**Product**
A column bag palletizer robot: an arm on one upright column picks filled sacks from a conveyor and stacks them on a pallet.

**Who needs it and why**
- Feed, flour and cement plants that still stack by hand.
- We build to order, 60 a year, each for a single site. The customer's own fitters look after it, so a drive must come out with hand tools while the machine stays anchored.

**The work**
- Woven sacks up to 50 kg and 700 x 380 x 200 mm.
- 400 bags an hour, two shifts a day.
- Bag centres anywhere in a field 1,500 mm long and 850 mm deep. It holds one 1,200 x 1,000 mm pallet and the pick place beside it.
- Any bag direction.
- Stacks 1,200 mm high. Each bag lands within 10 mm of its place.

**What it meets on site**
- Pallet deck and pick rollers lie 500 mm above the floor. Rollers are at 100 mm pitch with 40 mm gaps.
- Concrete floor, M16 anchors at least 130 mm apart.
- 400 V three-phase, 4.3 kW at most; air at 6 bar.
- Control cabinet and fence are supplied separately.

**Limits**
- Height 3,200 mm.
- Base 3,000 x 900 mm, with its cables.
- Mass 870 kg without a bag, for the customers' lifting gear.

**Environment**
- Indoors, 0 to 40 °C, with heavy dust from the product.

**Safety**
- Stop button and fence gate give a category 1 stop to IEC 60204-1.
- The arm must not drop if the power fails.
- The bag must stay gripped if power or air fails.

## Design

**What hangs on the arm**

A 50 kg bag needs a gripper of about 41 kg and a carriage of about 15 kg, so 106 kg hangs on the arm. At 400 bags an hour a cycle may last 9 s. To carry a bag over a finished layer, the gripper's underside must rise above 500 + 1,200 = 1,700 mm. It must also go below 500 mm at the rollers.

**A column that travels, not one that turns**

A column could turn on a fixed foot. With the field starting 690 mm from its axis, the far corners lie √(1,540² + 750²) = 1,713 mm out, and 0.1° of play there is 3 mm. A column that travels along the field needs only 1,540 mm. Sag grows with the cube of the free length, so the turning arm would sag about half as much again. I let the column travel on a floor beam, the arm rise on the column, and a carriage run along the arm.

**Beam and column as closed boxes**

At 1,655 mm, the outer working limit, the 106 kg puts 1.72 kN m on the column's foot. Two size 30 rails 304 mm apart turn that into 5.7 kN a rail. The beam is a welded box 360 x 296 mm. Its wall on the drive's side is 8 mm thick, for the M8 threads in it. The other wall has none and is 5 mm; deck, floor and diaphragms are 4 mm. At 8 and 6 mm these would weigh 46 kg more. With the column at mid-length the beam twists by 1.72 kN m x 2.54 m / 4GJ = 0.00009 rad, or 0.15 mm at the bag, and its long seams carry about 4 N a millimetre. The column is a box of 6 mm plate, 253 x 360 mm. With the arm at the top it leans by 1.72 kN m x 1.73 m / EI = 0.0002 rad, or 0.3 mm at the bag. The feet reach further out on the arm's side, and each stands on a riser with four anchors.

**Travel: a belt, with its motor in the beam**

A ball screw loses. With a 32 mm core and 2.2 m between simple supports it whirls at about 800 rpm, while 1.1 m/s on a 25 mm lead needs 2,640. An 8 mm pitch belt, 50 wide, has no such limit.

- The column, all that it carries and the bag weigh 630 kg. A 1.5 kW servo, a 10:1 worm gearbox and a 32-tooth pulley give 1,000 N, and 3,000 N for a moment: 4.8 m/s².
- The belt is tightened to 3,000 N a strand, so the pulley bears 6 kN. A bearing outboard of it, in the pulley's guard, takes about 4.5 kN of that.
- The driver holds the column to 1.1 m/s. An overrun then brings 381 J of motion, 46 J from the motor's spinning rotor (2.6 kg, 62 mm across, at 2,580 rpm) and 3,000 N x 50 mm = 150 J of push: 577 J. Each shock absorber takes 620 J. At 1.2 m/s it would get 658 J, 38 too many.

**Lift: a counterweight instead of a bigger motor**

Arm, carriage, gripper and bag weigh 211 kg, or 2,070 N. A 1.5 kW servo with a 15:1 worm gearbox gives 1,220 N at the chains. Without a counterweight the motor would need about 2.5 kW, and the supply has no room for it. A 156 kg counterweight inside the column leaves 55 kg, or 540 N, and without a bag the arm is all but balanced. One of 103 kg would leave the empty arm 58 kg, or 570 N, too heavy to stay up by itself. Accelerating 367 kg at 3 m/s² adds 1,100 N, against a peak of 3,660 N.

Two 10B chains carry the arm. At full drive force they pull 3.9 kN, and either alone breaks at 22.2 kN. The motor's spring brake holds 12 N m x 15 / 48 mm = 3.7 kN.

**An arm of two tubes**

Two tubes 50 x 70 x 6 mm carry size 20 rails, and the gripper's spindle hangs between them. From the gussets' ends to the outer limit is 1,295 mm. The sag is 1,040 N x 1,295³ / (3 x 210,000 x 1.62 million) = 2.2 mm, and the stress is 29 MPa. Gussets and ribs stiffen the root.

A 0.75 kW servo, a 10:1 worm gearbox and a 30 mm belt drive the carriage with 660 N, or 1,980 N at peak. Moving 106 kg at 4 m/s² needs 424 N. The pulley is overhung, so this belt gets only 1,000 N a strand, which still just carries the peak.

**Turning the bag**

A 0.4 kW servo, a 25:1 planetary reducer and 20:60 spur gears make 75:1. Gripper and bag weigh on the motor as 14 times its rotor, or 4.7 kg m². The 64 N m peak turns them through 90° in about 0.7 s. Two taper roller bearings carry the spindle.

**Jaws that reach under the sack**

Suction suffers on woven sacks, which leak air. Two jaws with six 16 mm fingers each, at 100 mm pitch, pass between the rollers. Half a bag at the fingertips, 149 mm inboard of the hinge, asks 37 N m. Each 50 mm cylinder pulls 1,057 N on an 84 mm lever: 88 N m. A tie rod makes both jaws open alike, by 35°. The tips dip about 30 mm on the way out, so a bag drops some 45 mm at release.

**Making sixty a year**

Nearly everything is laser-cut S235 plate, sawn tube and flat bar, welded. Welding pulls long pieces out of line, so rail seats and the tracks for the guide blocks are milled afterwards. The rails of the three axes lie against milled lips. Drive shafts and spindle are turned from C45, gear case and belt clamps are milled from aluminium, and trays are folded sheet. Fingers are bent stainless rod. Servos, gearboxes, rails, bearings, belts, chains, cylinders and valves are bought.

**Cables and air**

Four motor cables, four encoder cables, the bus and the air plug into one connector box on the beam. From there three cable chains follow travel, lift and reach. The air hose and the bus cable limit the turn to 180° each way, which still gives every direction.

**Assembly and service**

1. Anchor the risers, then shim and bolt the beam on them.
2. Slide in the travel drive, built up on its own plate. Eleven screws and two dowels hold it, so it comes out sideways later.
3. Stand the column on its guide blocks and lower the counterweight in.
4. Fit the cap with the lift drive, hang the chains, then screw on the arm.
5. Fit reach drive, carriage and gripper, then the cables.

While the chains are changed, two bars through the column carry the counterweight and two more the arm.

**Check against the brief**

- Bag: met for 50 kg, which asks 37 of each jaw's 88 N m; the size is to be tested. The jaw plates stand 382 mm apart, so a bulging 380 mm sack rubs. If that spoils grip or release, the jaws' hinges must move apart.
- Field: met, 1,710 x 965 mm against 1,500 x 850 mm. Closer than 690 mm to the beam's middle, open jaws can strike the column, so the controller keeps them shut there.
- Heights: met. The fingers' underside runs from 423 to 1,823 mm.
- Direction: met, by a turn of 180° each way.
- 400 bags an hour: to be tested. Two 1.5 m trips take 3.7 s at half the peak force, which leaves 5.3 s for lifting and gripping. The lift motor runs at its rated 3,000 rpm at 1.0 m/s.
- 10 mm placing: to be tested. Calculated sag is about 2.7 mm before the give of the root and of the beam's rail seats, and the bag's drop adds scatter.
- Two shifts: to be tested. The outboard travel bearing, rated at 14 kN, lasts (14 / 4.5)³ = 30 million turns. At 4,700 an hour it needs renewing after roughly 6,000 h.
- Height 2,820 mm of 3,200 mm: met. Base 2,700 x 800 mm of 3,000 x 900 mm, with the cables drawn: met. The cabinet's plugs aren't drawn; they and their bends have 173 mm in front of the sockets.
- Mass: missed. The pieces add up to about 909 kg, and some 80 m of cable and hose to about 6 kg: 915 kg, 45 over, before weld metal, paint and rod locks. Column walls of 4 mm would take off 38 kg, but leave the M6 threads in them only four turns. Each kilogram off the arm saves a second one in the counterweight. The column's threads and stiffness, a lighter arm and the total have to be worked out.
- Power: to be tested. Motor ratings and the 24 V supply add up to 4.23 kW, before losses. With a tenth lost, all four motors at full rating bring that to about 4.7 kW, so the controller caps the total at 4.3 kW, which may slow the cycle. The cap is set when the machine first runs.
- Air at 6 bar: met. The jaws' 88 N m is reckoned at that pressure.
- Anchors: missed. Their holes are 130 mm apart, the least allowed, but at 17.5 mm wide they let two M16 anchors stand 1.5 mm closer. The holes in riser and floor pad have to move apart.
- Rollers: met, with 12 mm beside each finger.
- Drives out on site: met with hand tools and a hoist. The travel drive comes out with its plate, the lift drive with the column's cap, the turn drive with its gear case. The reach drive lifts off its shelf once its belt is slackened and slipped off and eight screws are out.
- Dust and temperature: to be tested. The worm gearboxes and the spindle have lip seals, but the rails are bare and rely on the blocks' wipers. If dust gets past these, the rails need bellows. How warm the travel motor gets inside the beam at 40 °C has to be worked out.
- Stops: to be tested on the machine. The drives brake all axes, then a relay cuts them after 0.4 s. Spring brakes hold travel, lift and reach. The turn has none, but nothing falls there.
- Arm without power: met. The lift's brake holds 3.7 kN against 540 N.
- Grip: missed. When power or air fails, the bag is held only at first; how long the cylinders stay tight is to be tested. Double-coil valves keep their position without power, and check valves on the cylinders keep the air in, but trapped air leaks away in time. So each cylinder needs a rod lock closed by a spring. With the jaws shut only about 32 mm of rod lie free, too little for a lock. Where the cylinders' pins go to make room, and how far and how hard the jaws then move, has to be worked out.
- Shock absorbers: to be tested. By calculation an overrun leaves them 43 J in hand.

The model that follows doesn't yet have the rod locks, the wider anchor spacing or the lighter column and arm. We won't release it until the locks and the spacing are in and the mass is met.

design.py (build123d, millimetres) builds the pieces and their assembly, and ends with product, the parts list, where each made piece names the folder of its shop programs. Its other words: bodies: what moves as one, the first standing still; joins: how the copies of a body hold; joints: a tree, each at 0 in the pose drawn; stops: copies that meet at the end of a range; loops: pins that close a linkage; couples: gears, screws, belts and cables; cables: drawn only; order: each copy with the way it comes from, and how far; show: about six seconds of the product at work; stands: false if it is held, hung or bolted down; mounted: what a wall, door or bench holds; slings: cloth or cord fast to two bodies; yearly: how many are made in a year; spec: the ratings, loads, sizes and flows of such a product; turn: leaves its place by turning; drives: what moves each axis; tools: tool points with their payload; tolerances: datums, sizes and fits that matter, by piece. Part 1 of 6:

FILE: design.py
"""Single-column Cartesian bag palletizer: travel along a floor beam (y), lift (z), reach along the arm (x), turn, and two jaws."""
from functools import cache
from math import acos, asin, atan2, cos, degrees, dist, hypot, pi, radians, sin, tan
from types import SimpleNamespace as Sizes

from build123d import *

X, Y, Z = Vector(1, 0, 0), Vector(0, 1, 0), Vector(0, 0, 1)
ON_FLOOR = (Align.CENTER, Align.CENTER, Align.MIN)
HANGING = (Align.CENTER, Align.CENTER, Align.MAX)
UPWARD = (Align.CENTER, Align.MIN)


def corners(a, b, x=0, y=0):
    """Four points, a and b to each side of (x, y)."""
    return [(x + i * a, y + j * b) for i in (-1, 1) for j in (-1, 1)]


def circle(d, count, start=0):
    """Points on a bolt circle."""
    return [(d / 2 * cos(radians(start + 360 * k / count)), d / 2 * sin(radians(start + 360 * k / count))) for k in range(count)]


def row(pitch, count):
    """Evenly spaced places, centred on 0."""
    return [pitch * (k - (count - 1) / 2) for k in range(count)]


# ---------------------------------------------------------------- standard parts
PITCH = {4: 0.7, 5: 0.8, 6: 1, 8: 1.25, 10: 1.5, 12: 1.75, 16: 2}  # ISO 261, coarse
CLEAR = {4: 4.5, 5: 5.5, 6: 6.6, 8: 9, 10: 11, 12: 13.5, 16: 17.5}  # ISO 273, medium
CAP_HEAD = {4: (7, 3), 5: (8.5, 4), 6: (10, 5), 8: (13, 6), 10: (16, 8)}  # ISO 4762: head, key
BUTTON_HEAD = {4: (7.6, 2.2, 2.5), 5: (9.5, 2.75, 3), 6: (10.5, 3.3, 4), 10: (17.5, 5.5, 6)}  # ISO 7380: head, height, key
HEXAGON = {8: (13, 5.3, 6.8), 10: (16, 6.4, 8.4), 12: (18, 7.5, 10.8), 16: (24, 10, 14.8)}  # ISO 4017 and 4032: flats, head, nut
WASHER = {6: (6.4, 12, 1.6), 8: (8.4, 16, 1.6), 10: (10.5, 20, 2), 16: (17, 30, 3)}  # ISO 7089
KEY = {14: (5, 5, 3), 19: (6, 6, 3.5), 20: (6, 6, 3.5), 22: (6, 6, 3.5), 25: (8, 7, 4), 35: (10, 8, 5)}  # DIN 6885 by shaft: width, height, depth in the shaft
CIRCLIP = {20: (19, 1.2, 25), 25: (23.9, 1.2, 31), 35: (33, 1.5, 41)}  # DIN 471 by shaft: groove, thickness, outside
HEAVY_WASHER, SPRING_WASHER, SERRATED_WASHER = (8.4, 21, 4), (8.1, 12.7, 2), (6.4, 11, 0.8)  # DIN 7349 M8, DIN 7980 M8, DIN 6798 M6
DOWEL_D, DOWEL_L, DOWEL_OUT, DOWEL_TIP, DOWEL_ROOM, DRILL_POINT = 8, 20, 8, 0.8, 2, 118  # ISO 2338, in reamed holes; it stands out of the piece that it is pressed into
HEAD_SINK = 14  # counterbore for an M8 cap screw
BOND_LUG = Sizes(d=12, t=1, neck=9, long=19, barrel=6)  # DIN 46234, 6 mm2, M6
SLIP, LEAD_IN, KEY_ROOM = 0.02, 0.5, 0.3  # play of a slip fit, chamfer at a fit, room over a key
TIGHT, TIGHT_BORE, TIGHT_IDLER = 0.02, 0.03, 0.015  # grip of a bearing on the spindle (n6), in its housing (P7), and in an idler (M7) or on the travel shaft (m5)
RAIL_30 = Sizes(w=28, h=26, waist=20.5, pitch=80, screw=8, hole=9, head=14, sink=12, top=45, gap=6, block_w=60, block_l=70, over=97.4, holes=corners(20, 20), deep=10)
RAIL_20 = Sizes(w=20, h=17.5, waist=14.6, pitch=60, screw=5, hole=6, head=9.5, sink=8.5, top=30, gap=4.6, block_w=44, block_l=50.5, over=77.5, holes=corners(18, 16), deep=6)
RAIL_THREAD = 15  # in a size 30 rail that is screwed from below
BALL_BEARING, BIG_BEARING = Sizes(name=6004, bore=20, ring=27, d=42, w=12), Sizes(name=6205, bore=25, ring=33.6, d=52, w=15)
SPACER_PLAY, SPACER_WALL = 0.2, 3
TAPER_BEARING = Sizes(bore=30, d=55, w=17, cup=13, rollers=19)  # 32006
FLANGE_BEARING = Sizes(bore=25, ring=34, ball=52, d=68, bolts=99, ear=31, foot=14, hub=27, start=2, end=36, grub=31.5)  # UCFL205
PILLOW_BLOCK = Sizes(bore=20, ring=28, d=53, high=28, long=100, w=20, foot=10, bolts=80, start=-10, end=19, grub=14.5)  # KP004
GRUB, GRUB_L = 5, 5
NIPPLE_D, NIPPLE_THREAD, NIPPLE_SEAT, NIPPLE_FLATS, NIPPLE_HEAD, NIPPLE_L = 6, 5.5, 8, 7, 6.5, 10.5  # grease nipple DIN 71412 A M6
BUFFER, LIFT_BUFFER = Sizes(d=30, h=30, screw=8, stud=10), Sizes(d=50, h=40, screw=10, stud=12)  # polyurethane, with one stud
ABSORBER = Sizes(d=33, pitch=1.5, long=125, stroke=50, rod=10, button=25, button_h=14, nut=40, nut_h=6.5)  # shock absorber M33 x 1.5
SENSOR_D, SENSOR_PITCH, SENSOR_L, SENSOR_GAP, SENSOR_NUT_H = 12, 1, 50, 2, 6  # inductive switch M12 x 1; the gap is set in its thread
BELT_PITCH, BELT_BACK, BELT_LAND, BELT_TOOTH, BELT_ROOT, BELT_TIP = 8, 1.55, 0.69, 3.2, 2.6, 1.2  # HTD 8M, about its pitch line
CHAIN_PITCH, CHAIN_ROLLER, CHAIN_INSIDE, CHAIN_W, CHAIN_H, CHAIN_WAIST = 15.875, 10.16, 9.65, 17, 14.7, 11.8  # ISO 606 10B-1
SPROCKET_TEETH, SPROCKET_T, SPROCKET_D, SPROCKET_HUB = 19, 9.1, 103, 62
SPROCKET_R = CHAIN_PITCH / 2 / sin(pi / SPROCKET_TEETH)
# AC servos. way: where the angled plugs point; lid: the cover of the terminals; tail: an encoder plug on the end
TRAVEL_SERVO = Sizes(w=130, spigot=110, bolts=145, screw=8, flange=12, shaft=22, out=52, rotor=62, stator=114, body=185, brake=35, cap=35, plug=22, way=-Z, lid=True, tail=None)
LIFT_SERVO = Sizes(w=130, spigot=110, bolts=145, screw=8, flange=12, shaft=22, out=52, rotor=62, stator=114, body=185, brake=35, cap=35, plug=22, way=-X, lid=True, tail=(70, 40, 45))
REACH_SERVO = Sizes(w=80, spigot=70, bolts=90, screw=6, flange=8, shaft=19, out=35, rotor=38, stator=70, body=125, brake=25, cap=47, plug=16, way=Z, lid=False, tail=None)
TURN_SERVO = Sizes(w=60, spigot=50, bolts=70, screw=4, flange=6, shaft=14, out=30, rotor=38, stator=59, body=58, brake=0, cap=18, plug=14, tail=None,
                   d=78, dome=26, flute=11, plug_zs=(-20, -40), plug_out=62)  # frame 60 in a round case with a domed end; its two plugs stand straight out
SERVO_SPIGOT_H, SERVO_KEY, TAIL_RISE = 3, 22, 25
SERVO_LID, LID_Z, LID_SCREWS, NAMEPLATE, NAMEPLATE_Z = (80, 70, 8), -95, corners(32, 27), (42, 34, 1), -35
# Worm gearboxes. centres: worm to wheel; half, foot, top, w: from the output axis and from the worm to the faces
TRAVEL_BOX = Sizes(centres=63, half=78, foot=76, top=58, w=66, flange=120, bore=35, spigot=95, bolts=115, screw=10, ratio=10, servo=TRAVEL_SERVO)
LIFT_BOX = Sizes(centres=75, half=88, foot=100, top=62, w=66, flange=120, bore=35, spigot=110, bolts=130, screw=10, ratio=15, servo=LIFT_SERVO)
REACH_BOX = Sizes(centres=45, half=64, foot=62, top=46, w=50, flange=85, bore=25, spigot=70, bolts=85, screw=8, ratio=10, servo=REACH_SERVO)
BOX_SPIGOT_H, BOX_FLANGE_T, BOX_THREAD, BOX_RIM = 3, 14, 15, 7
REDUCER = Sizes(d=60, long=56, spigot=40, bolts=52, screw=5, shaft=14, out=25, key=16, flange=11, wall=8, room=44, ratio=25)  # planetary, frame 60; it widens to the motor
# Stock spur gears, 20 degrees. With the reducer they give 75:1, and gripper and bag then weigh on the motor as 14 times its rotor
GEAR_MODULE, GEAR_ANGLE, BACKLASH = 1.5, 20, 0.1
PINION, TURN_WHEEL = Sizes(teeth=20, w=18), Sizes(teeth=60, w=15, bore=25, hub=50, hub_l=14, key=25)
END_WASHER_D, END_WASHER_T, END_THREAD = 44, 5, 18  # holds a hub on a shaft's end with one M8
SHAFT_SHORT = 1  # a shaft ends short of its hub, so that the end washer clamps
WIDE_CHAIN, NARROW_CHAIN = Sizes(w=56, h=32, pitch=48, holes=15), Sizes(w=40, h=22, pitch=30, holes=9)  # cable chains
LINK_WALL, LINK_PLAY = 1.5, 0.2
TONGUE_L, TONGUE_T, TONGUE_LIFT = 40, 3, 2  # the end brackets of a cable chain
MODULE = Sizes(w=30, long=130, h=20, ear=4, holes=[(0, -58), (0, 58)], ports=row(19, 5), port_d=14, port_h=36)  # sensor input module


def box_feet(box, upright):
    """The four tapped holes under a worm gearbox that lies on its foot, or stands upright on its closed end."""
    lug, across = round(0.21 * box.half), round(0.68 * box.w)
    if upright:
        return [(box.half, y, z) for y in (lug - box.foot, box.centres + box.top - lug) for z in (-across, across)]
    return [(x, -box.foot, z) for x, z in corners(box.half - lug, across)]


# ---------------------------------------------------------------- base
RISER_W, RISER_WALL, RISER_L, RISER_X, RISER_Y = 140, 5, 710, 65, -10
RISER_BOLTS = [(x, y) for x in (-325, -275, 275, 325) for y in (-42, 42)]
ANCHOR_XS, SOCKET_HOLE = (170, 300), 40  # M16 floor anchors to each side, drilled and tightened through the top before the beam goes on
RISER_INSERT_W, RISER_INSERT_END, NUT_PLATE_T, FLOOR_PAD_L, FLOOR_PAD_T = 124, 350, 15, 200, 12  # plates in the riser's ends for the sole's bolts and under the anchors' nuts
RISER_EYE, RISER_EYE_AT = 40, (-280, 40)
RISER_CAP_W, RISER_CAP_T = 90, 5
RATING_PLATE, RATING_X, RATING_HOLES = (85, 72, 2), 315, corners(34, 28)
SOLE_L, SOLE_W, SOLE_T = 720, 124, 12
BEAM_L, BEAM_W, BEAM_H, BEAM_Z = 2540, 360, 296, RISER_W + SOLE_T
WALL_T, SIDE_WALL_T, DECK_T, END_T, FOOT_T = 8, 5, 4, 8, 10  # the drive wall is thicker, for its M8 threads
WALL_L, INSIDE_W, DECK_Z = BEAM_L - 2 * END_T, BEAM_W - 2 * WALL_T, BEAM_Z + BEAM_H
FOOT_OUTLINE = [(-287, 0), (398, 0), (398, 40), (192, 148), (-183, 148), (-287, 52)]  # longer on the side where the arm overhangs
EARTH_HOLES, BLANK_HOLES = [(-26, 103), (-4, 103)], [(27, 211), (44, 211)]
HOOK_X, HOOK_Z, HOOK_W, HOOK_H, HOOK_T, HOOK_THROAT = 38, 420, 86, 110, 12, 32  # for lifting the beam alone
HOOK_MOUTH = [(-44, 34), (11, 99), (-12, 118), (-30, 86), (-44, 94)]
DIAPHRAGM_YS, DIAPHRAGM_HOLE = (570, 1050, 1530, 2010), 170
BEAM_VENT, BEAM_VENT_AT = 8, (1770, 330)
TRAVEL_SEAT_L, TRAVEL_SEAT_W, TRAVEL_SEAT_T, SEAT_PROUD = 2430, 40, 17, 2
SEAT_LIP, SEAT_CORNER, SEAT_RUN_OUT = 3, 6, 8  # rail seats are milled after welding, both of a pair in one set-up; each rail is pushed against the lip that stays
TRAVEL_RAIL_L, TRAVEL_RAIL_X, TRAVEL_RAIL_Z = 2520, (INSIDE_W - TRAVEL_SEAT_W) / 2, DECK_Z + SEAT_PROUD
TRAVEL = (-1780, 20)  # from shock absorber to shock absorber; the rails go on for their stroke
# The belt runs under the trough, on the side away from the pallet, and is tightened to 3000 N a strand
TRAVEL_BELT = Sizes(w=50, teeth=32, span=291 * BELT_PITCH, bore=35, hub=14, grooves=17, screws=row(36, 4), bearing=BIG_BEARING)
TRAVEL_BELT_X, TRAVEL_PULLEY_Y, TRAVEL_PULLEY_Z = -243, 127, 315
TRAVEL_IDLER_Y = TRAVEL_PULLEY_Y + TRAVEL_BELT.span
PULLEY_FLANGE_T, PULLEY_FLANGE_H, PULLEY_PLAY = 3, 4, 1
# The doubler carries the whole travel drive, and comes out of the beam's side with it
DOUBLER_T, DOUBLER_SINK = 12, (18.5, 6)
DOUBLER_OUTLINE = [(14, 170), (50, 170), (64, 156), (504, 156), (504, 350), (284, 350), (284, 430), (14, 430)]
DRIVE_WINDOW = [(43, 181), (475, 181), (475, 323), (211, 323), (211, 397), (43, 397)]
DOUBLER_SCREWS = [(28, 200), (28, 300), (28, 400), (110, 414), (250, 365), (370, 337), (490, 300), (490, 200), (370, 168), (240, 168), (110, 168)]
DOUBLER_DOWELS, MOTOR_WINDOW, MOTOR_WINDOW_Y = [(28, 250), (490, 250)], (214, 90), 365  # the motor's plugs stand out here, and its heat leaves
TRAVEL_BOX_X = -BEAM_W / 2 + TRAVEL_BOX.w
GUARD_D, GUARD_H, GUARD_EDGE = 118, 110, 14
GUARD_BORE, GUARD_FLANGE, GUARD_FLANGE_T, GUARD_PILOT_H, GUARD_END_T = 90, 150, 10, 4, 3  # the guard is also the housing of the pulley's outboard bearing
GUARD_SCREWS, GUARD_WINDOW, GUARD_WINDOW_R = circle(134, 6), (88, 66), 10
SLIDE_L, SLIDE_W, SLIDE_T, SLIDE_SLOT, SLIDE_SCREWS = 104, 132, 15, 12, corners(30, 52)
JACK_LUG, JACK_LUG_Y = (24, 36, 10), BEAM_L - 6
AXLE_COLLAR, AXLE_RING, AXLE_SPIGOT, AXLE_END = 40, 32, 20, 4
LUG_L, LUG_W, LUG_T, LUG_HOLE = 40, 40, 10, 20  # carries a buffer
# 630 kg at 1.1 m/s, with the motor's rotor and the drive still pushing, bring 577 J to a shock absorber: 14 kN over its stroke
TRAVEL_STOP_X, TRAVEL_STOP_Z, STOP_BLOCK, STOP_BLOCK_NOSE, STOP_BLOCK_HOLE, STRIKER = -214, 406, (80, 56, 44), 11, 33.5, (36, 20)
TROUGH_X, TROUGH_Z, TROUGH_W, TROUGH_H, SHEET_T = -251, 431, 78, 44, 2
TROUGH_L, TROUGH_JOINT = 1200, 1  # two lengths lie end to end, each on two brackets
FAR_TROUGH_Y = TROUGH_L + TROUGH_JOINT
TROUGH_BRACKET_YS, TROUGH_BRACKET_T, TROUGH_BRACKET_Z = (540, 990, 1440, 1960), 10, 190
TROUGH_BRACKET_OUT, TROUGH_BRACKET_WEB, TROUGH_BRACKET_GAP = 142, 30, 48
WALL_TRAY_X, WALL_TRAY_Z, WALL_TRAY_START, WALL_TRAY_L = -208, TROUGH_BRACKET_Z + TROUGH_BRACKET_WEB, 520, 950  # for the travel motor's cables
INLET = Sizes(long=400, w=96, h=110, ear=4, wall=6, holes=corners(216, 30), entry=(54, 32), terminals=(14, 58), end_entry=(20, 36), end_at=(20, 28), partition=50)  # connector box
INLET_SOCKETS, SOCKET_D, SOCKET_H = [(x, y) for x in (136, 90, -70, -116, -162) for y in row(46, 2)], 26, 12  # four for the motors; beyond the partition four for the encoders, the bus and the air
TERMINAL_PITCH, POWER_TERMINALS, SIGNAL_TERMINALS = 6, 22, 38
INLET_Y, INLET_Z, TROUGH_NOTCH = 1700, 208, 90

# ---------------------------------------------------------------- column
COLUMN_Y = 2195
SADDLE_W, SADDLE_L, SADDLE_T, SADDLE_Z = 390, 520, 19, TRAVEL_RAIL_Z + RAIL_30.top
SKIM, TRACK_W, SADDLE_DRAINS = 1, 84, corners(50, 130)  # tracks for the guide blocks are milled after welding
TRAVEL_BLOCKS = corners(TRAVEL_RAIL_X, 211)
SADDLE_DATUMS = [(x - (RAIL_30.block_w + DOWEL_D) / 2, y) for x, y in TRAVEL_BLOCKS if x > 0]  # the blocks of one rail are pushed against two dowels; the other two find their own place
SADDLE_PLUGS = [(-110, -234), (-10, -234)]
TOW_L, TOW_T, TOW_HEAD, TOW_SCREWS, TOW_SHELF_T = 140, 10, (340, 34), row(75, 5), 12  # takes the belt's pull to the saddle
CLAMP_T, CLAMP_RIM, CLAMP_GROOVE = 12, 12, 6  # toothed belt clamps
COLUMN_Z, COLUMN_H, COLUMN_W, COLUMN_T = SADDLE_Z + SADDLE_T, 2052, 360, 6
COLUMN_BACK, COLUMN_FRONT, BACK_WALL_X, FRONT_WALL_X = -138, 115, -134, 104  # the side walls stand past the other two
COLUMN_IN = COLUMN_W - 2 * COLUMN_T
FAR_FACE = COLUMN_Y + COLUMN_W / 2
LIFT_SEAT_W, LIFT_SEAT_T, LIFT_RAIL_L, LIFT_RAIL_Y = 40, 13, 2020, 140
LIFT_RAIL_X, LIFT_RAIL_Z = FRONT_WALL_X + LIFT_SEAT_T, COLUMN_Z + COLUMN_H / 2
CAP_Z, CAP_T, CAP_BACK, CAP_FRONT, CAP_L = COLUMN_Z + COLUMN_H, 12, -185, 180, 490
CAP_TOP = CAP_Z + CAP_T
CAP_LUG_XS, CAP_LUG_W, CAP_LUG_DOWEL, CAP_SLOT = (-108, 70), 56, 18, (124, 68)
CAP_DOWELS = [(x + s * CAP_LUG_DOWEL, s * (COLUMN_W / 2 + LUG_HOLE)) for x, s in zip(CAP_LUG_XS, (-1, 1))]
LIFT_SHAFT_X, LIFT_SHAFT_Z, LIFT_BOX_Y = 80, CAP_TOP + LIFT_BOX.foot, COLUMN_Y - 160
CHAIN_Y, CHAIN_SPAN = 20, 129.5 * CHAIN_PITCH  # two endless chains of 278 pitches
RETURN_Z = LIFT_SHAFT_Z - CHAIN_SPAN  # return sprockets
RETURN_WINDOW, RETURN_PLATE, RETURN_SCREWS, RETURN_SLOT = (72, 150), (140, 150, 8), corners(55, 45), 32
RETURN_WEB_T, RETURN_WEB_H, RETURN_RING, RETURN_WAY = 12, 44, 22, (22, 116)
STAND_W, STAND_T, STAND_HOLE, STAND_TOP, LIFT_STAND_SCREWS, REACH_STAND_SCREWS = 136, 20, 40, 40, row(90, 2), row(36, 4)
LIFT_STAND_Y, LIFT_STAND_DOWELS, REACH_STAND_DOWELS, BOX_DATUMS = COLUMN_Y + 58, row(40, 2), row(72, 2), row(120, 2)
# Two dowels stand in the bearing stand, and the gearbox is pushed against two more
LIFT_DRIVE_DOWELS = [(LIFT_SHAFT_X + x, y - COLUMN_Y) for xs, y in ((LIFT_STAND_DOWELS, LIFT_STAND_Y + STAND_T / 2), (BOX_DATUMS, LIFT_BOX_Y + LIFT_BOX.w - BOX_SPIGOT_H + DOWEL_D / 2)) for x in xs]
HOOD_W, HOOD_H, HOOD_L, HOOD_FOOT, HOOD_R = 142, 170, 140, 20, 65  # over the sprockets
HOOD_Y = LIFT_STAND_Y - HOOD_L
HOOD_SCREWS = corners(HOOD_W / 2 + HOOD_FOOT / 2, 50, y=HOOD_L / 2)
ANCHOR_W, ANCHOR_H, ANCHOR_RIB, ANCHOR_DEEP, KEEPER_T, TAPPED_KEEPER_T = 60, 90, 19, 15.2, 6, 8
ANCHOR_TOOTH, ANCHOR_TEETH = (8, 5.4), [(y, z) for y in (-CHAIN_Y, CHAIN_Y) for z in row(CHAIN_PITCH, 5)]  # they stand between the rollers
ANCHOR_SCREWS, ANCHOR_SINK, ANCHOR_MOUNTS, ANCHOR_THREAD, ANCHOR_DOWELS = [(0, z) for z in row(25, 3)], 9, corners(20, 25), 16, [(y, 0) for y in row(40, 2)]
LIFT_ANCHOR_Z, WEIGHT_ANCHOR_Z = LIFT_SHAFT_Z - 89.5 * CHAIN_PITCH, LIFT_SHAFT_Z - 43 * CHAIN_PITCH
WEIGHT_BACK, WEIGHT_FRONT, WEIGHT_H, WEIGHT_CHEEK_T, WEIGHT_CORE_T, WEIGHT_Z = -120, 92, 400, 100, 75, 1842  # counterweight
WEIGHT_RODS, WEIGHT_ROD_L = [(-52, -110), (-52, 110)], 315
WEIGHT_RAIL_X, WEIGHT_BLOCKS, WEIGHT_SINK = BACK_WALL_X + COLUMN_T, [(0, z) for z in row(310, 2)], 11  # it runs on one rail inside the back wall, so nothing has to be parallel
WEIGHT_CORE_BACK, WEIGHT_EYE, WEIGHT_EYE_THREAD = WEIGHT_RAIL_X + RAIL_30.top, 12, 22  # each cheek takes an eye bolt for the crane
GREASE_WINDOW_AT = (75, 1400)  # its blocks are greased here
WINDOW, WINDOW_COVER, WINDOW_SCREWS = (66, 130), (84, 170), [(0, z) for z in row(150, 2)]  # the counterweight's anchor is reached here
TAB_L, TAB_W, TAB_T, TAB_HOLE = 44, 30, 6, 28  # carries a sensor
DUCT_X, DUCT_W, DUCT_H, DUCT_L, DUCT_FOOT, DUCT_ZS = -46, 52, 58, 680, 18, (930, 1800)
DUCT_SCREWS = corners(DUCT_W / 2 + DUCT_FOOT / 2 + 1, 290, y=DUCT_L / 2)
COLUMN_MODULE, COLUMN_BONDS = (40, 1950), [(-100, 1720), (40, 1790)]

# ---------------------------------------------------------------- arm
LIFT_PLATE_X, LIFT_PLATE_T, LIFT_PLATE_Z, LIFT_PLATE_H = LIFT_RAIL_X + RAIL_30.top, 14, 1215, 450
ARM_ROOT = LIFT_PLATE_X + LIFT_PLATE_T
LIFT_BLOCKS = corners(LIFT_RAIL_Y, 175)
LIFT_DATUMS = [(y - (RAIL_30.block_w + DOWEL_D) / 2, z) for y, z in LIFT_BLOCKS if y > 0]  # as on the saddle
LIFT = (COLUMN_Z + LIFT_BUFFER.h - LIFT_PLATE_Z + LIFT_PLATE_H / 2, CAP_Z - LIFT_BUFFER.h - LIFT_PLATE_Z - LIFT_PLATE_H / 2)
LIFT_BUFFERS, BUFFER_BAR = [(155, y) for y in row(164, 2)], (190, 20, 10)  # a pair at each end takes 180 J; a bar widens each edge of the lift plate for them
# While the chains are off, two bars through the column carry the counterweight and two more the arm
PARKING_D, PARKING_HOLES = 22, [(y, z - 12) for y in row(160, 2) for z in (WEIGHT_Z - WEIGHT_H / 2, LIFT_PLATE_Z - LIFT_PLATE_H / 2)]
ANCHOR_T = LIFT_PLATE_X - SKIM - LIFT_SHAFT_X - SPROCKET_R + ANCHOR_DEEP / 2
WEIGHT_CORE_X = LIFT_SHAFT_X - SPROCKET_R + ANCHOR_DEEP / 2 - ANCHOR_T
CORE_FACE = Plane((WEIGHT_CORE_X, 0, WEIGHT_CORE_T / 2), -Z, X).location
CORE_ANCHOR_SEAT = CORE_FACE * Pos(0, WEIGHT_ANCHOR_Z - WEIGHT_Z)
ANCHOR_DOWEL_ZONE = 0.015  # the blind dowel holes of anchor and core are reamed through one jig plate, and lie within this of their places
ARM_Z, TUBE_H, TUBE_W, TUBE_WALL, ARM_END, TIP_T = 1244, 70, 50, 6, 1840, 10
ARM_TOP, TUBE_Y = ARM_Z + TUBE_H, (COLUMN_W - TUBE_W) / 2
GUSSET_T, GUSSET_OUTLINE = 8, [(0, -99), (198, 0), (198, 101), (33, 196), (0, 196)]
RIB_DEEP, RIB_TOE, RIB_SNIPE = 90, 15, 10  # under each tube a rib braces the lift plate down to its lower guide block
RIB_H = ARM_Z - LIFT_PLATE_Z + LIFT_PLATE_H / 2 - RIB_SNIPE
SHELF_END, SHELF_T, SHELF_Z = 375, 10, 1345
REACH_SEAT_W, REACH_SEAT_T, REACH_RAIL_L, REACH_RAIL_X = 30, 7, 1380, 1100  # the seats run on to the lift plate, past the gussets' ends
REACH_RAIL_Z, REACH_STOP_Y, REACH_STOP_Z = ARM_TOP + REACH_SEAT_T, -20, SHELF_Z + LUG_HOLE
REACH_BELT = Sizes(w=30, teeth=24, span=191 * BELT_PITCH, bore=20, hub=10, grooves=15, screws=row(90, 2), bearing=BALL_BEARING)  # tightened to 1000 N a strand
REACH_PULLEY_X, REACH_PULLEY_Z, REACH_BELT_Y = 284, SHELF_Z + REACH_BOX.half, COLUMN_Y - TUBE_Y
REACH_IDLER_X, REACH_BOX_Y, REACH_STAND_Y = REACH_PULLEY_X + REACH_BELT.span, COLUMN_Y + 75, COLUMN_Y - 82
REACH_DRIVE_DOWELS = [(REACH_PULLEY_X + x, REACH_STAND_Y + STAND_T / 2 - COLUMN_Y) for x in REACH_STAND_DOWELS] + [
    (REACH_PULLEY_X + (REACH_BOX.centres + REACH_BOX.top - REACH_BOX.foot) / 2 + x, REACH_BOX_Y - REACH_BOX.w + BOX_SPIGOT_H - DOWEL_D / 2 - COLUMN_Y) for x in BOX_DATUMS]  # as for the lift
# The idler stands free over the near tube, on a stub axle. The bracket behind it rises from the tube's inner face to the tip plate's upright
IDLER_BRACKET_T, IDLER_LOBE, IDLER_SLOT, IDLER_TOE, IDLER_WAIST, IDLER_LAP = 12, 25, (30, 20.6), -32, 18, 55  # its slope is at 45 degrees
IDLER_BACK, IDLER_STEP = ARM_END + TIP_T - REACH_IDLER_X, ARM_TOP - REACH_PULLEY_Z
IDLER_BRACKET_OUTLINE = [(IDLER_TOE, IDLER_STEP - IDLER_LAP), (IDLER_BACK - TIP_T, IDLER_STEP - IDLER_LAP), (IDLER_BACK - TIP_T, IDLER_STEP), (IDLER_BACK, IDLER_STEP), (IDLER_BACK, IDLER_LOBE), (0, IDLER_LOBE),
                         (IDLER_WAIST, 0), (IDLER_WAIST, IDLER_STEP + IDLER_WAIST - IDLER_TOE), (IDLER_TOE, IDLER_STEP)]
IDLER_SEAT, IDLER_REAR = TUBE_W / 2, TUBE_W / 2 + IDLER_BRACKET_T  # the bracket's faces, from the belt's middle
UPRIGHT_W, UPRIGHT_R = 170, 8
# A screw from the tip draws the axle along the bracket's slot, and a nut behind locks it
TENSION_AT, STUB_THREAD, STUB_L, STUB_RING, STUB_RING_L = IDLER_SEAT + IDLER_BRACKET_T / 2, 16, 22, 26, 2
IDLER_CAP_D, IDLER_CAP_T, IDLER_BOLT, IDLER_BOLT_THREAD = 56, 5, 10, 20  # the cap clamps the bearings and keeps the dust off them
TRAY_W, TRAY_H, TRAY_Y, TRAY_Z, TRAY_START, TRAY_L = 46, 30, COLUMN_Y + 205, 1396, 400, 1450
POST_XS, POST_T, POST_FOOT = (480, 880, 1830), 10, 20
ARM_MODULE, ARM_BONDS = (232, 1270), [(275, 1362), (320, 1295)]

# ---------------------------------------------------------------- carriage and spindle
TURN_X = 1000
CARRIAGE_L, CARRIAGE_W, CARRIAGE_LIP, CARRIAGE_T, CARRIAGE_Z = 250, 354, 10, 11, REACH_RAIL_Z + RAIL_20.top
CARRIAGE_SIDE_L, CARRIAGE_MIDDLE_W, CARRIAGE_R = 184, 228, 8  # it is shorter over the rails than between them
CARRIAGE_TOP, REACH_BLOCKS = CARRIAGE_Z + CARRIAGE_T, corners(52, TUBE_Y)
REACH = (SHELF_END + BUFFER.h + CARRIAGE_L / 2 - TURN_X, ARM_END - BUFFER.h - CARRIAGE_L / 2 - TURN_X)
CARRIAGE_DATUMS, CARRIAGE_BOND = [(x, y - (RAIL_20.block_w + DOWEL_D) / 2) for x, y in REACH_BLOCKS if y > 0], (-88, 92)
PAD_RELIEF = (10, 6)  # under the clamp pad, for the heads of four block screws
TURN_HOME, TURN_HOME_Z, TURN_FLAG = (-112, -85), ARM_Z - 10, 10  # a switch on the gripper passes under the arm's cables, and sees the head of a bolt that hangs from the carriage
HOSE_HOLE, HOSE_AT, CABLE_BUSH = 30, (-100, 55), Sizes(bore=24, grip=0.6, long=9, flange=35, t=2)
FLANGE_D, FLANGE_T, FLANGE_SPIGOT, FLANGE_SPIGOT_H, FLANGE_SCREWS = 120, 12, 63, 6, circle(100, 6)  # gripper flange: spigot 63, six M8 on 100
HOUSING_D, HOUSING_PILOT_H, HOUSING_PLAY, HOUSING_WAIST, HOUSING_GAP = 76, 3, 0.04, 48, 4
SEAL_BORE, SEAL_D, SEAL_W = 40, 62, 7  # DIN 3760
LOWER_BEARING, UPPER_BEARING = 27, 94  # their lower faces above the gripper
LOCKNUT_D, LOCKNUT_H, LOCKNUT_PITCH, SPINDLE_THREAD = 45, 7, 1.5, 14  # DIN 981 KM6
WHEEL_SEAT = UPPER_BEARING + TAPER_BEARING.w + SPINDLE_THREAD  # the wheel's hub hangs through the carriage plate
SPINDLE_H = WHEEL_SEAT + TURN_WHEEL.hub_l + TURN_WHEEL.w - SHAFT_SHORT
SPINDLE_KEY = (TURN_WHEEL.bore, (WHEEL_SEAT + SPINDLE_H) / 2, TURN_WHEEL.key)
# The motor stands beside the spindle, toward the column, on a low case that holds the gears and their grease
GEAR_CENTRES, TURN_SLEW = GEAR_MODULE * (PINION.teeth + TURN_WHEEL.teeth) / 2, 20  # the motor is turned so that its plugs face the cable chain's end
GEAR_CASE_H, GEAR_CASE_LID, GEAR_CASE_EDGE, GEAR_CASE_DS, GEAR_ROOMS = 26, 5, 4, (132, 88), (98, 64)  # round the wheel and round the pinion
GEAR_CASE_SCREWS, GEAR_CASE_DOWELS, GEAR_CASE_DOWEL_OUT = circle(115, 4, 45), circle(115, 2, 90), 10
REDUCER_SCREWS = circle(REDUCER.bolts, 4, 45 - TURN_SLEW)
GREASE_PLUG = Sizes(hole=50, bore=46, long=4, flange=56, high=12, t=2)

# ---------------------------------------------------------------- gripper
FRAME_L, FRAME_W, FRAME_TUBE, FRAME_WALL, FRAME_END_T, FRAME_Z = 500, 300, 40, 3, 6, 1175
FRAME_TOP, FRAME_Y, FRAME_VENT = FRAME_Z + FRAME_TUBE, (FRAME_W - FRAME_TUBE) / 2, 6
HEAD_L, HEAD_T = 280, 10
HEAD_TOP = FRAME_TOP + HEAD_T
TUBE_SLEEVE, SLEEVE_HOLE = 14, 14.5  # keeps the pillow blocks' bolts from crushing the tube
JAW_X, JAW_Z, JAW_SHAFT_D, JAW_FLAT, JAW_T = 195, FRAME_Z - PILLOW_BLOCK.high, 25, 11, 8
JAW_NECK, JAW_FLAT_L, JAW_W, JAW_H, JAW_HOLE, JAW_HOLE_Z = 200, 210, 600, 232, 125, -112
JAW_SHOULDER = [(100, -160), (130, -187), (280, -192), (300, -212)]
FINGER_BAR_W, FINGER_BAR_T, FINGER_OUT, FINGER_HOLE, FINGER_YS = 60, 12, 26, 16.5, row(100, 6)  # the fingers pass between the conveyor's rollers
FINGER_D, FINGER_DROP, FINGER_REACH, FINGER_R, FINGER_THREAD, FINGER_TOP, FINGER_TIP = 16, 128, 175, 40, 50, 19, 1.5
LEVER_Y, LEVER_T, LEVER_PIN, LEVER_R, LEVER_FOOT = 80, 10, (-35, -77), 16, (-102, -22)
PIVOT, PIVOT_TOP = (-110, 1145), 50  # a cylinder's rear pin
PIN_D, BUSH_D, FORK_W, FORK_R, FORK_SLOT, FORK_DEEP = 12, 16, 24, 12, 12, 24  # ISO 8140 fork M12
BUSH_GRIP, PIN_CLIP = 0.05, (10, 20, 1.2)  # DIN 6799: groove, outside, thickness
CYLINDER = Sizes(bore=50, d=55, rod=16, stroke=50, piston=30, back=26, room=72, front=196, nose=210, nose_d=30, ports=(44, 180), fittings=(12, 20), switch=88)
CYLINDER_SWITCHES = {"right": CYLINDER.switch, "left": CYLINDER.switch + CYLINDER.stroke}  # one reports the tied jaws shut, the other open
ROD_PIN = (JAW_X + LEVER_PIN[0], JAW_Z + LEVER_PIN[1])
CYLINDER_SHUT, CYLINDER_TILT = dist(PIVOT, ROD_PIN), atan2(ROD_PIN[1] - PIVOT[1], ROD_PIN[0] - PIVOT[0])
VALVE = Sizes(long=62, w=70, h=46, holes=[(-20, 24), (20, -24)], ports=row(14, 4), out=12, inlets={"air": (-22, 33, 14), "bus": (0, 33, 15), "bag": (-10, 13, 10)})  # inlets: x, z, d
VALVE_X, HEAD_BUSH = 104, (90, 78)


def jaw_angle(stroke):
    """How far a jaw has opened when its cylinder has run out by stroke."""
    frame, lever = dist(PIVOT, (JAW_X, JAW_Z)), hypot(*LEVER_PIN)
    corner = [acos((frame ** 2 + lever ** 2 - c ** 2) / (2 * frame * lever)) for c in (CYLINDER_SHUT, CYLINDER_SHUT + stroke)]
    return degrees(corner[1] - corner[0])


JAW_OPEN = jaw_angle(CYLINDER.stroke)
# A tie rod makes the jaws move alike, so the bag stays in the middle. It is square to both cranks at half stroke
TIE_Y, TIE_R, TIE_FOOT, TIE_SEAT, TIE_D, TIE_FORK_L, TIE_NECK, TIE_ROD_L = -30, 45, (-54, -18), (30, 4), 12, 48, 20, 315
TIE_ANGLES = [middle - degrees(asin(TIE_R / JAW_X)) + s * JAW_OPEN / 2 for middle, s in ((-90, -1), (90, 1))]
TIE_ENDS = [Vector(x + TIE_R * cos(radians(a)), TIE_Y, JAW_Z + TIE_R * sin(radians(a))) for x, a in zip((JAW_X, -JAW_X), TIE_ANGLES)]

# ---------------------------------------------------------------- cable chains and sensors
# r: radius of the loop; fixed, moving: the two runs from the bend's centre; rise: of the moving end
TRAVEL_LOOP = Sizes(size=WIDE_CHAIN, r=92, fixed=455, moving=1315, rise=106)
LIFT_LOOP = Sizes(size=WIDE_CHAIN, r=75, fixed=740, moving=470, rise=0)
REACH_LOOP = Sizes(size=NARROW_CHAIN, r=80, fixed=415, moving=355, rise=-38)
LIFT_LOOP_X, LIFT_LOOP_Z = 40, 910
# Limit, home, limit; a limit stays covered until its buffer or absorber is pressed home. The pick place lies close to the far stop, so there the home switch also checks that the column has slowed
TRAVEL_STOPS = (COLUMN_Y + TRAVEL[0] - TOW_L / 2, COLUMN_Y + TRAVEL[1] + TOW_L / 2)
TRAVEL_SENSOR_YS, TRAVEL_TAB_X = (TRAVEL_STOPS[0] + 80, TRAVEL_STOPS[1] - 200, TRAVEL_STOPS[1] - 10), -250
LIFT_SENSOR_ZS = (985, 1045, 2465)  # 60 ahead of the buffers: the braking way from full speed
REACH_SENSOR_XS = (460, 510, 1780)
BRACKET_W, BRACKET_T, FLAG_X = 50, 5, 150  # the brackets that tow the cable chains
FLAG_W = 80  # that of the arm is also the flag of the lift's switches
STALK_W, STALK_Y, STALK_FOOT, STALK_HOLES = 24, 112, 56, [(-45, 12), (-29, 12)]  # that of the carriage is a narrow stalk behind the motor
SHOE_W, SHOE_H, SHOE_L, SHOE_NOSE, SHOE_R, SHOE_HOLES_AT = 48, 30, 66, (34, 12), 5, 41  # the chain ends in a shoe on the stalk
CABLE_PITCH, SENSOR_CABLE, BUS_CABLE, AIR_HOSE, JAW_HOSE, PILOT_HOSE, EARTH_WIRE = 11, 4, 6, 8, 6, 4, 5
COLUMNS, ROWS = row(CABLE_PITCH, 4), row(CABLE_PITCH, 2)
LINES = {"lift power": (10, 0, 0), "lift encoder": (7, 0, 1), "turn encoder": (6, 1, 0), "bus": (BUS_CABLE, 1, 1), "air": (AIR_HOSE, 2, 0), "turn power": (7, 2, 1), "reach encoder": (7, 3, 0), "reach power": (9, 3, 1)}  # d, column, row
NEAR_LINES, FAR_LINES = [(10, 38), (7, 17), (SENSOR_CABLE, 28)], [(SENSOR_CABLE, 23), (SENSOR_CABLE, 33)]  # d, and how far from the beam: the travel motor, its encoder and the three switches


def pitch_radius(belt):
    return belt.teeth * BELT_PITCH / (2 * pi)


def pulley_width(belt):
    return belt.w + 2 * (PULLEY_PLAY + PULLEY_FLANGE_T)


def clamp_size(belt):
    return belt.grooves * BELT_PITCH + 2, belt.w + 2 * (PULLEY_PLAY + CLAMP_RIM)


def clamp_holes(belt):
    return [(x, y) for x in belt.screws for y in row(clamp_size(belt)[1] - CLAMP_RIM, 2)]


def rail_holes(rail, length):
    return [(x, 0) for x in row(rail.pitch, int((length - 18) // rail.pitch) + 1)]


def block_holes(rail, blocks, turned=False):
    return [(x + (v if turned else u), y + (u if turned else v)) for x, y in blocks for u, v in rail.holes]


def loop_ends(loop):
    """The two screws in the fixed and in the moving end bracket of a cable chain, on the faces that these are screwed to."""
    low = loop.size.h / 2 + TONGUE_LIFT
    return [[(x + TONGUE_L / 2, y - low, z) for z in (-loop.size.holes, loop.size.holes)] for x, y in ((loop.fixed, -loop.r), (loop.moving, loop.r + loop.rise))]


def frame(origin, x, z):
    return Location(Plane(origin, x_dir=x, z_dir=z))


def front(x, y, z):
    """A plate that faces the viewer: its thickness runs toward -y."""
    return frame((x, y, z), X, -Y)


def side(x, y, z):
    """A plate that faces along the arm: its thickness runs toward +x."""
    return frame((x, y, z), Y, X)


def toward(point, way):
    """A round part at point, its own z along way."""
    return frame(point, Y if abs(way.Y) < 0.5 else X, way)


def spot(place, *point):
    return (place * Pos(*point)).position


def axis_of(place, way=Z):
    return spot(place, *way) - place.position


TRAVEL_LOOP_AT = side(TROUGH_X, TROUGH_BRACKET_YS[2] - TONGUE_L / 2 - TRAVEL_LOOP.fixed, TROUGH_Z + SHEET_T + TONGUE_LIFT + WIDE_CHAIN.h / 2 + TRAVEL_LOOP.r)
LIFT_LOOP_AT = frame((LIFT_LOOP_X, FAR_FACE + TONGUE_LIFT + WIDE_CHAIN.h / 2 + LIFT_LOOP.r, LIFT_LOOP_Z), Z, -X)
REACH_LOOP_AT = frame((POST_XS[1] + TONGUE_L / 2 + REACH_LOOP.fixed, TRAY_Y, TRAY_Z + SHEET_T + TONGUE_LIFT + NARROW_CHAIN.h / 2 + REACH_LOOP.r), -X, Y)
TRAVEL_TOW, LIFT_TOW, REACH_TOW = [[spot(at, *p) for p in loop_ends(loop)[1]] for at, loop in ((TRAVEL_LOOP_AT, TRAVEL_LOOP), (LIFT_LOOP_AT, LIFT_LOOP), (REACH_LOOP_AT, REACH_LOOP))]
LIFT_LOOP_HOLES = [spot(LIFT_LOOP_AT, *p) for p in loop_ends(LIFT_LOOP)[0]]


def channel(w, h, t, length):
    """A bent U, open upward, by the corners of its middle line."""
    half = (w - t) / 2
    return Sizes(line=[(-half, h), (-half, t / 2), (half, t / 2), (half, h)], t=t, radii=[t, t], length=length, base=1)


def hat(w, h, foot, t, length, r):
    half = (w - t) / 2
    line = [(-w / 2 - foot, t / 2), (-half, t / 2), (-half, h - t / 2), (half, h - t / 2), (half, t / 2), (w / 2 + foot, t / 2)]
    return Sizes(line=line, t=t, radii=[t, r, r, t], length=length, base=2)


def bracket(*line, w=BRACKET_W):
    return Sizes(line=list(line), t=BRACKET_T, radii=[BRACKET_T] * (len(line) - 2), length=w, base=1)


TROUGH = channel(TROUGH_W, TROUGH_H, SHEET_T, TROUGH_L)
TRAY = channel(TRAY_W, TRAY_H, SHEET_T, TRAY_L)
WALL_TRAY = channel(TRAY_W, TRAY_H, SHEET_T, WALL_TRAY_L)
SHOE = channel(SHOE_W, SHOE_H, SHEET_T, SHOE_L)
DUCT = hat(DUCT_W, DUCT_H, DUCT_FOOT, SHEET_T, DUCT_L, SHEET_T)
HOOD = hat(HOOD_W, HOOD_H, HOOD_FOOT, SHEET_T, HOOD_L, HOOD_R)
# Each tow bracket has its foot on z = 0, held by two M6
MID, FOOT_L, FOOT_HOLES = BRACKET_T / 2, 44, [(-29, 12), (-29, 38)]
FLAG_HOLES = [(x, y + (FLAG_W - BRACKET_W) / 2) for x, y in FOOT_HOLES]
TRAVEL_BRACKET_AT = frame((BACK_WALL_X, TRAVEL_TOW[0].Y - BRACKET_W / 2, TRAVEL_TOW[0].Z), Z, -X)
LIFT_BRACKET_AT = frame((FLAG_X, FAR_FACE + GUSSET_T, LIFT_TOW[0].Z - FLAG_W / 2), -X, Y)
REACH_BRACKET_AT = frame((REACH_TOW[0].X + STALK_W / 2, COLUMN_Y + STALK_Y, CARRIAGE_TOP), Y, Z)
LIFT_OFFSET, REACH_OFFSET = LIFT_TOW[0].Y - FAR_FACE - GUSSET_T - MID, REACH_TOW[0].Z - SHEET_T - CARRIAGE_TOP - MID
TRAVEL_BRACKET = bracket((-FOOT_L, MID), (-MID, MID), (-MID, BACK_WALL_X - TROUGH_X + WIDE_CHAIN.w / 2))

LIFT_BRACKET = bracket((-FOOT_L, MID), (-MID, MID), (-MID, LIFT_OFFSET), (FLAG_X - LIFT_LOOP_X + WIDE_CHAIN.w / 2, LIFT_OFFSET), w=FLAG_W)
REACH_BRACKET = bracket((-STALK_FOOT, MID), (-MID, MID), (-MID, REACH_OFFSET), (TRAY_Y + TRAY_W / 2 - REACH_BRACKET_AT.position.Y, REACH_OFFSET), w=STALK_W)

# The frames of the drives: a gearbox's z is its output axis, a belt's x runs from pulley to idler
TRAVEL_BOX_AT = frame((TRAVEL_BOX_X, TRAVEL_PULLEY_Y, TRAVEL_PULLEY_Z), -Y, X)
LIFT_BOX_AT = front(LIFT_SHAFT_X, LIFT_BOX_Y, LIFT_SHAFT_Z)
REACH_BOX_AT = frame((REACH_PULLEY_X, REACH_BOX_Y, REACH_PULLEY_Z), -Z, -Y)
TRAVEL_BELT_AT = side(TRAVEL_BELT_X, TRAVEL_PULLEY_Y, TRAVEL_PULLEY_Z)
REACH_BELT_AT = frame((REACH_PULLEY_X, REACH_BELT_Y, REACH_PULLEY_Z), X, Y)
# Drive shafts, from the gearbox's middle toward what they drive: (diameter, from, to), and their keys: (diameter, middle, length)
BOX_END = {box.centres: box.w + BOX_SPIGOT_H for box in (TRAVEL_BOX, LIFT_BOX, REACH_BOX)}
TRAVEL_OUT, LIFT_OUT, REACH_OUT = TRAVEL_BOX_X - TRAVEL_BELT_X, COLUMN_Y - LIFT_BOX_Y, REACH_BOX_Y - REACH_BELT_Y
TRAVEL_HUB, REACH_HUB = [out - pulley_width(belt) / 2 - belt.hub for out, belt in ((TRAVEL_OUT, TRAVEL_BELT), (REACH_OUT, REACH_BELT))]
SPROCKET_L = CHAIN_Y + SPROCKET_T / 2
LIFT_JOURNAL = LIFT_STAND_Y + STAND_T - 1 - LIFT_BOX_Y
TRAVEL_CLIP = TRAVEL_OUT + pulley_width(TRAVEL_BELT) / 2
TRAVEL_STEP, TRAVEL_JOURNAL = TRAVEL_CLIP + AXLE_END, TRAVEL_CLIP + AXLE_END + 2
TRAVEL_SHAFT = Sizes(steps=[(35, SHAFT_SHORT - BOX_END[63], BOX_END[63]), (45, BOX_END[63], TRAVEL_HUB), (35, TRAVEL_HUB, TRAVEL_STEP), (31, TRAVEL_STEP, TRAVEL_JOURNAL),
                            (BIG_BEARING.bore + TIGHT_IDLER, TRAVEL_JOURNAL, TRAVEL_JOURNAL + BIG_BEARING.w + AXLE_END)],
                     keys=[(35, 0, 50), (35, TRAVEL_OUT - 7, 50)], clips={35: TRAVEL_CLIP, 25: TRAVEL_JOURNAL + BIG_BEARING.w})
GUARD_FOOT = TRAVEL_BOX.w + DOUBLER_T  # along the travel shaft
GUARD_ROOM, GUARD_BELT_Z, GUARD_SEAT_END, GUARD_RELIEF = TRAVEL_STEP - GUARD_FOOT, TRAVEL_OUT - GUARD_FOOT, GUARD_H - 2 * GUARD_END_T, 50
LIFT_SHAFT = Sizes(steps=[(35, SHAFT_SHORT - BOX_END[75], BOX_END[75]), (45, BOX_END[75], LIFT_OUT - SPROCKET_L), (35, LIFT_OUT - SPROCKET_L, LIFT_JOURNAL),
                          (25, LIFT_JOURNAL, LIFT_JOURNAL + FLANGE_BEARING.end + 4)], keys=[(35, 0, 50), (35, LIFT_OUT, 40)], clips={35: LIFT_OUT + SPROCKET_L})
REACH_SHAFT = Sizes(steps=[(25, SHAFT_SHORT - BOX_END[45], BOX_END[45]), (32, BOX_END[45], 140), (25, 140, REACH_HUB), (20, REACH_HUB, REACH_OUT + pulley_width(REACH_BELT) / 2 - SHAFT_SHORT)],
                    keys=[(25, 0, 40), (20, REACH_OUT - 5, 32)], clips={})
IDLER_FACE, STUB_START = pulley_width(REACH_BELT) / 2, IDLER_REAR - SHAFT_SHORT
REACH_AXLE = [(BALL_BEARING.bore - SLIP, SHAFT_SHORT - IDLER_FACE, IDLER_FACE), (STUB_RING, IDLER_FACE, IDLER_FACE + STUB_RING_L), (AXLE_COLLAR, IDLER_FACE + STUB_RING_L, IDLER_SEAT),
              (BALL_BEARING.bore - SLIP, IDLER_SEAT, STUB_START), (STUB_THREAD, STUB_START, STUB_START + STUB_L)]
TRAVEL_BELT_BACK = TRAVEL_PULLEY_Z + pitch_radius(TRAVEL_BELT) + BELT_BACK
REACH_BELT_BACK = REACH_PULLEY_Z - pitch_radius(REACH_BELT) - BELT_BACK
TOW_X, TOW_Z = -SADDLE_W / 2 - TOW_T, TRAVEL_BELT_BACK - 8


# ================================================================ features
def drill(points, d):
    """Holes right through, along z."""
    with Locations(*points):
        Cylinder(d / 2, 1000, mode=Mode.SUBTRACT)


def bore(places, d, depth):
    """Holes from each place along its -z."""
    with Locations(*places):
        Cylinder(d / 2, depth, align=HANGING, mode=Mode.SUBTRACT)


def tap(places, d, depth):
    """Blind threads; the core hole goes three pitches further."""
    bore(places, d - PITCH[d], depth + 3 * PITCH[d])
    bore(places, d, depth)


def dowel_holes(places, depth):
    """Blind and reamed; they end in the drill's point."""
    bore(places, DOWEL_D, depth + DOWEL_ROOM)
    with Locations(*[at * Pos(0, 0, -depth - DOWEL_ROOM) for at in places]):
        Cone(0, DOWEL_D / 2, DOWEL_D / 2 / tan(radians(DRILL_POINT / 2)), align=HANGING, mode=Mode.SUBTRACT)


def keyway(d, start, end):
    """The keyway of a hub on a shaft of d, toward +x."""
    w, h, deep = KEY[d]
    with Locations((0, 0, start)):
        Box(d / 2 + h - deep + KEY_ROOM, w, end - start, align=(Align.MIN, Align.CENTER, Align.MIN), mode=Mode.SUBTRACT)


def half_section(*points):
    """The face that is revolved about z, from (diameter, z)."""
    return Face(Wire.make_polygon([(d / 2, 0, z) for d, z in points]))


def stepped(steps):
    """A shaft's outline from its steps (diameter, from, to), with a lead-in at every end that a part goes on from."""
    points = []
    for k, (d, start, end) in enumerate(steps):
        before, after = steps[k - 1][0] if k else 0, steps[k + 1][0] if k + 1 < len(steps) else 0
        points += [(d - 2 * LEAD_IN, start), (d, start + LEAD_IN)] if before < d - 2 else [(d, start)]
        points += [(d, end - LEAD_IN), (d - 2 * LEAD_IN, end)] if after < d - 2 else [(d, end)]
    return points


def solid_section(steps):
    return half_section((0, steps[0][1]), *stepped(steps), (0, steps[-1][2]))


def sheet_legs(sheet):
    """The flat legs of a bent sheet's middle line, each as (start, end), and the angle of each bend between them."""
    points = [Vector(x, 0, z) for x, z in sheet.line]
    ways = [(b - a).normalized() for a, b in zip(points, points[1:])]
    angles = [atan2(a.X * b.Z - a.Z * b.X, a.dot(b)) for a, b in zip(ways, ways[1:])]
    backs = [0, *[(r + sheet.t / 2) * tan(abs(a) / 2) for r, a in zip(sheet.radii, angles)], 0]
    return [(points[k] + way * backs[k], points[k + 1] - way * backs[k + 1]) for k, way in enumerate(ways)], angles


def sheet_section(sheet):
    legs, skins = sheet_legs(sheet)[0], []
    for off in (-sheet.t / 2, sheet.t / 2):
        ends = [[p + (b - a).normalized().cross(Y) * off for p in (a, b)] for a, b in legs]
        skins.append((ends[0][0], ends[-1][1], [Edge.make_line(a, b) for a, b in ends] + [Edge.make_tangent_arc(b, b - a, c) for (a, b), (c, _) in zip(ends, ends[1:])]))
    (a, b, under), (c, d, over) = skins
    return Face(Wire([*under, *over, Edge.make_line(a, c), Edge.make_line(b, d)]))


def box_tube(w, h, wall):
    """A rectangular tube's section across x."""
    with BuildSketch(Plane.YZ) as section:
        RectangleRounded(w, h, 1.5 * wall)
        RectangleRounded(w - 2 * wall, h - 2 * wall, 0.5 * wall, mode=Mode.SUBTRACT)
    return section.sketch


def plain_plate(w, h, t):
    with BuildPart() as plate:
        with BuildSketch():
            Rectangle(w, h)
        extrude(amount=t)
    return plate.part


def between_tracks(w, long):
    """What stays of a plate's skin between the two tracks that are milled for its guide blocks."""
    Box(w - 2 * TRACK_W, long, SKIM, align=HANGING)


def rail_seat(rail, rail_length, start, end, w, t):
    """A flat bar that is welded on, then rebated and tapped for a profile rail; the rail's middle stands on the origin."""
    with BuildPart() as seat:
        with BuildSketch(Plane.XY.offset(SEAT_LIP)):
            with Locations(((start + end) / 2, 0)):
                Rectangle(end - start, w)
        extrude(amount=-t - SEAT_LIP)
        with BuildSketch():
            with Locations((-rail_length / 2 - SEAT_RUN_OUT - SEAT_CORNER * (start > -rail_length / 2 - SEAT_RUN_OUT), rail.w / 2)):
                RectangleRounded(2 * rail_length, 2 * w, SEAT_CORNER, align=(Align.MIN, Align.MAX))
        extrude(amount=SEAT_LIP, mode=Mode.SUBTRACT)
        drill(rail_holes(rail, rail_length), rail.screw)
    return seat.part


def key_seat(d, middle, length):
    """The keyway of a shaft of d, toward +x."""
    with BuildSketch(Plane.YZ.offset(d / 2 - KEY[d][2])) as seat:
        with Locations((0, middle)):
            SlotOverall(length, KEY[d][0], rotation=90)
    extrude(seat.sketch, KEY[d][1], mode=Mode.SUBTRACT)


def drive_shaft(shaft, tapped_ends):
    with BuildPart() as part:
        revolve(solid_section([(d - SLIP * (d in KEY), a, b) for d, a, b in shaft.steps]), Axis.Z)
        for key in shaft.keys:
            key_seat(*key)
        tap([toward((0, 0, shaft.steps[0][1]), -Z), Pos(0, 0, shaft.steps[-1][2])][:tapped_ends], 8, END_THREAD)
        for d, z in shaft.clips.items():
            circlip_groove(d, z)
    return part.part


def circlip_groove(d, z):
    groove, t, outside = CIRCLIP[d]
    revolve(half_section((groove, z), (outside, z), (outside, z + t + 0.1), (groove, z + t + 0.1)), Axis.Z, mode=Mode.SUBTRACT)
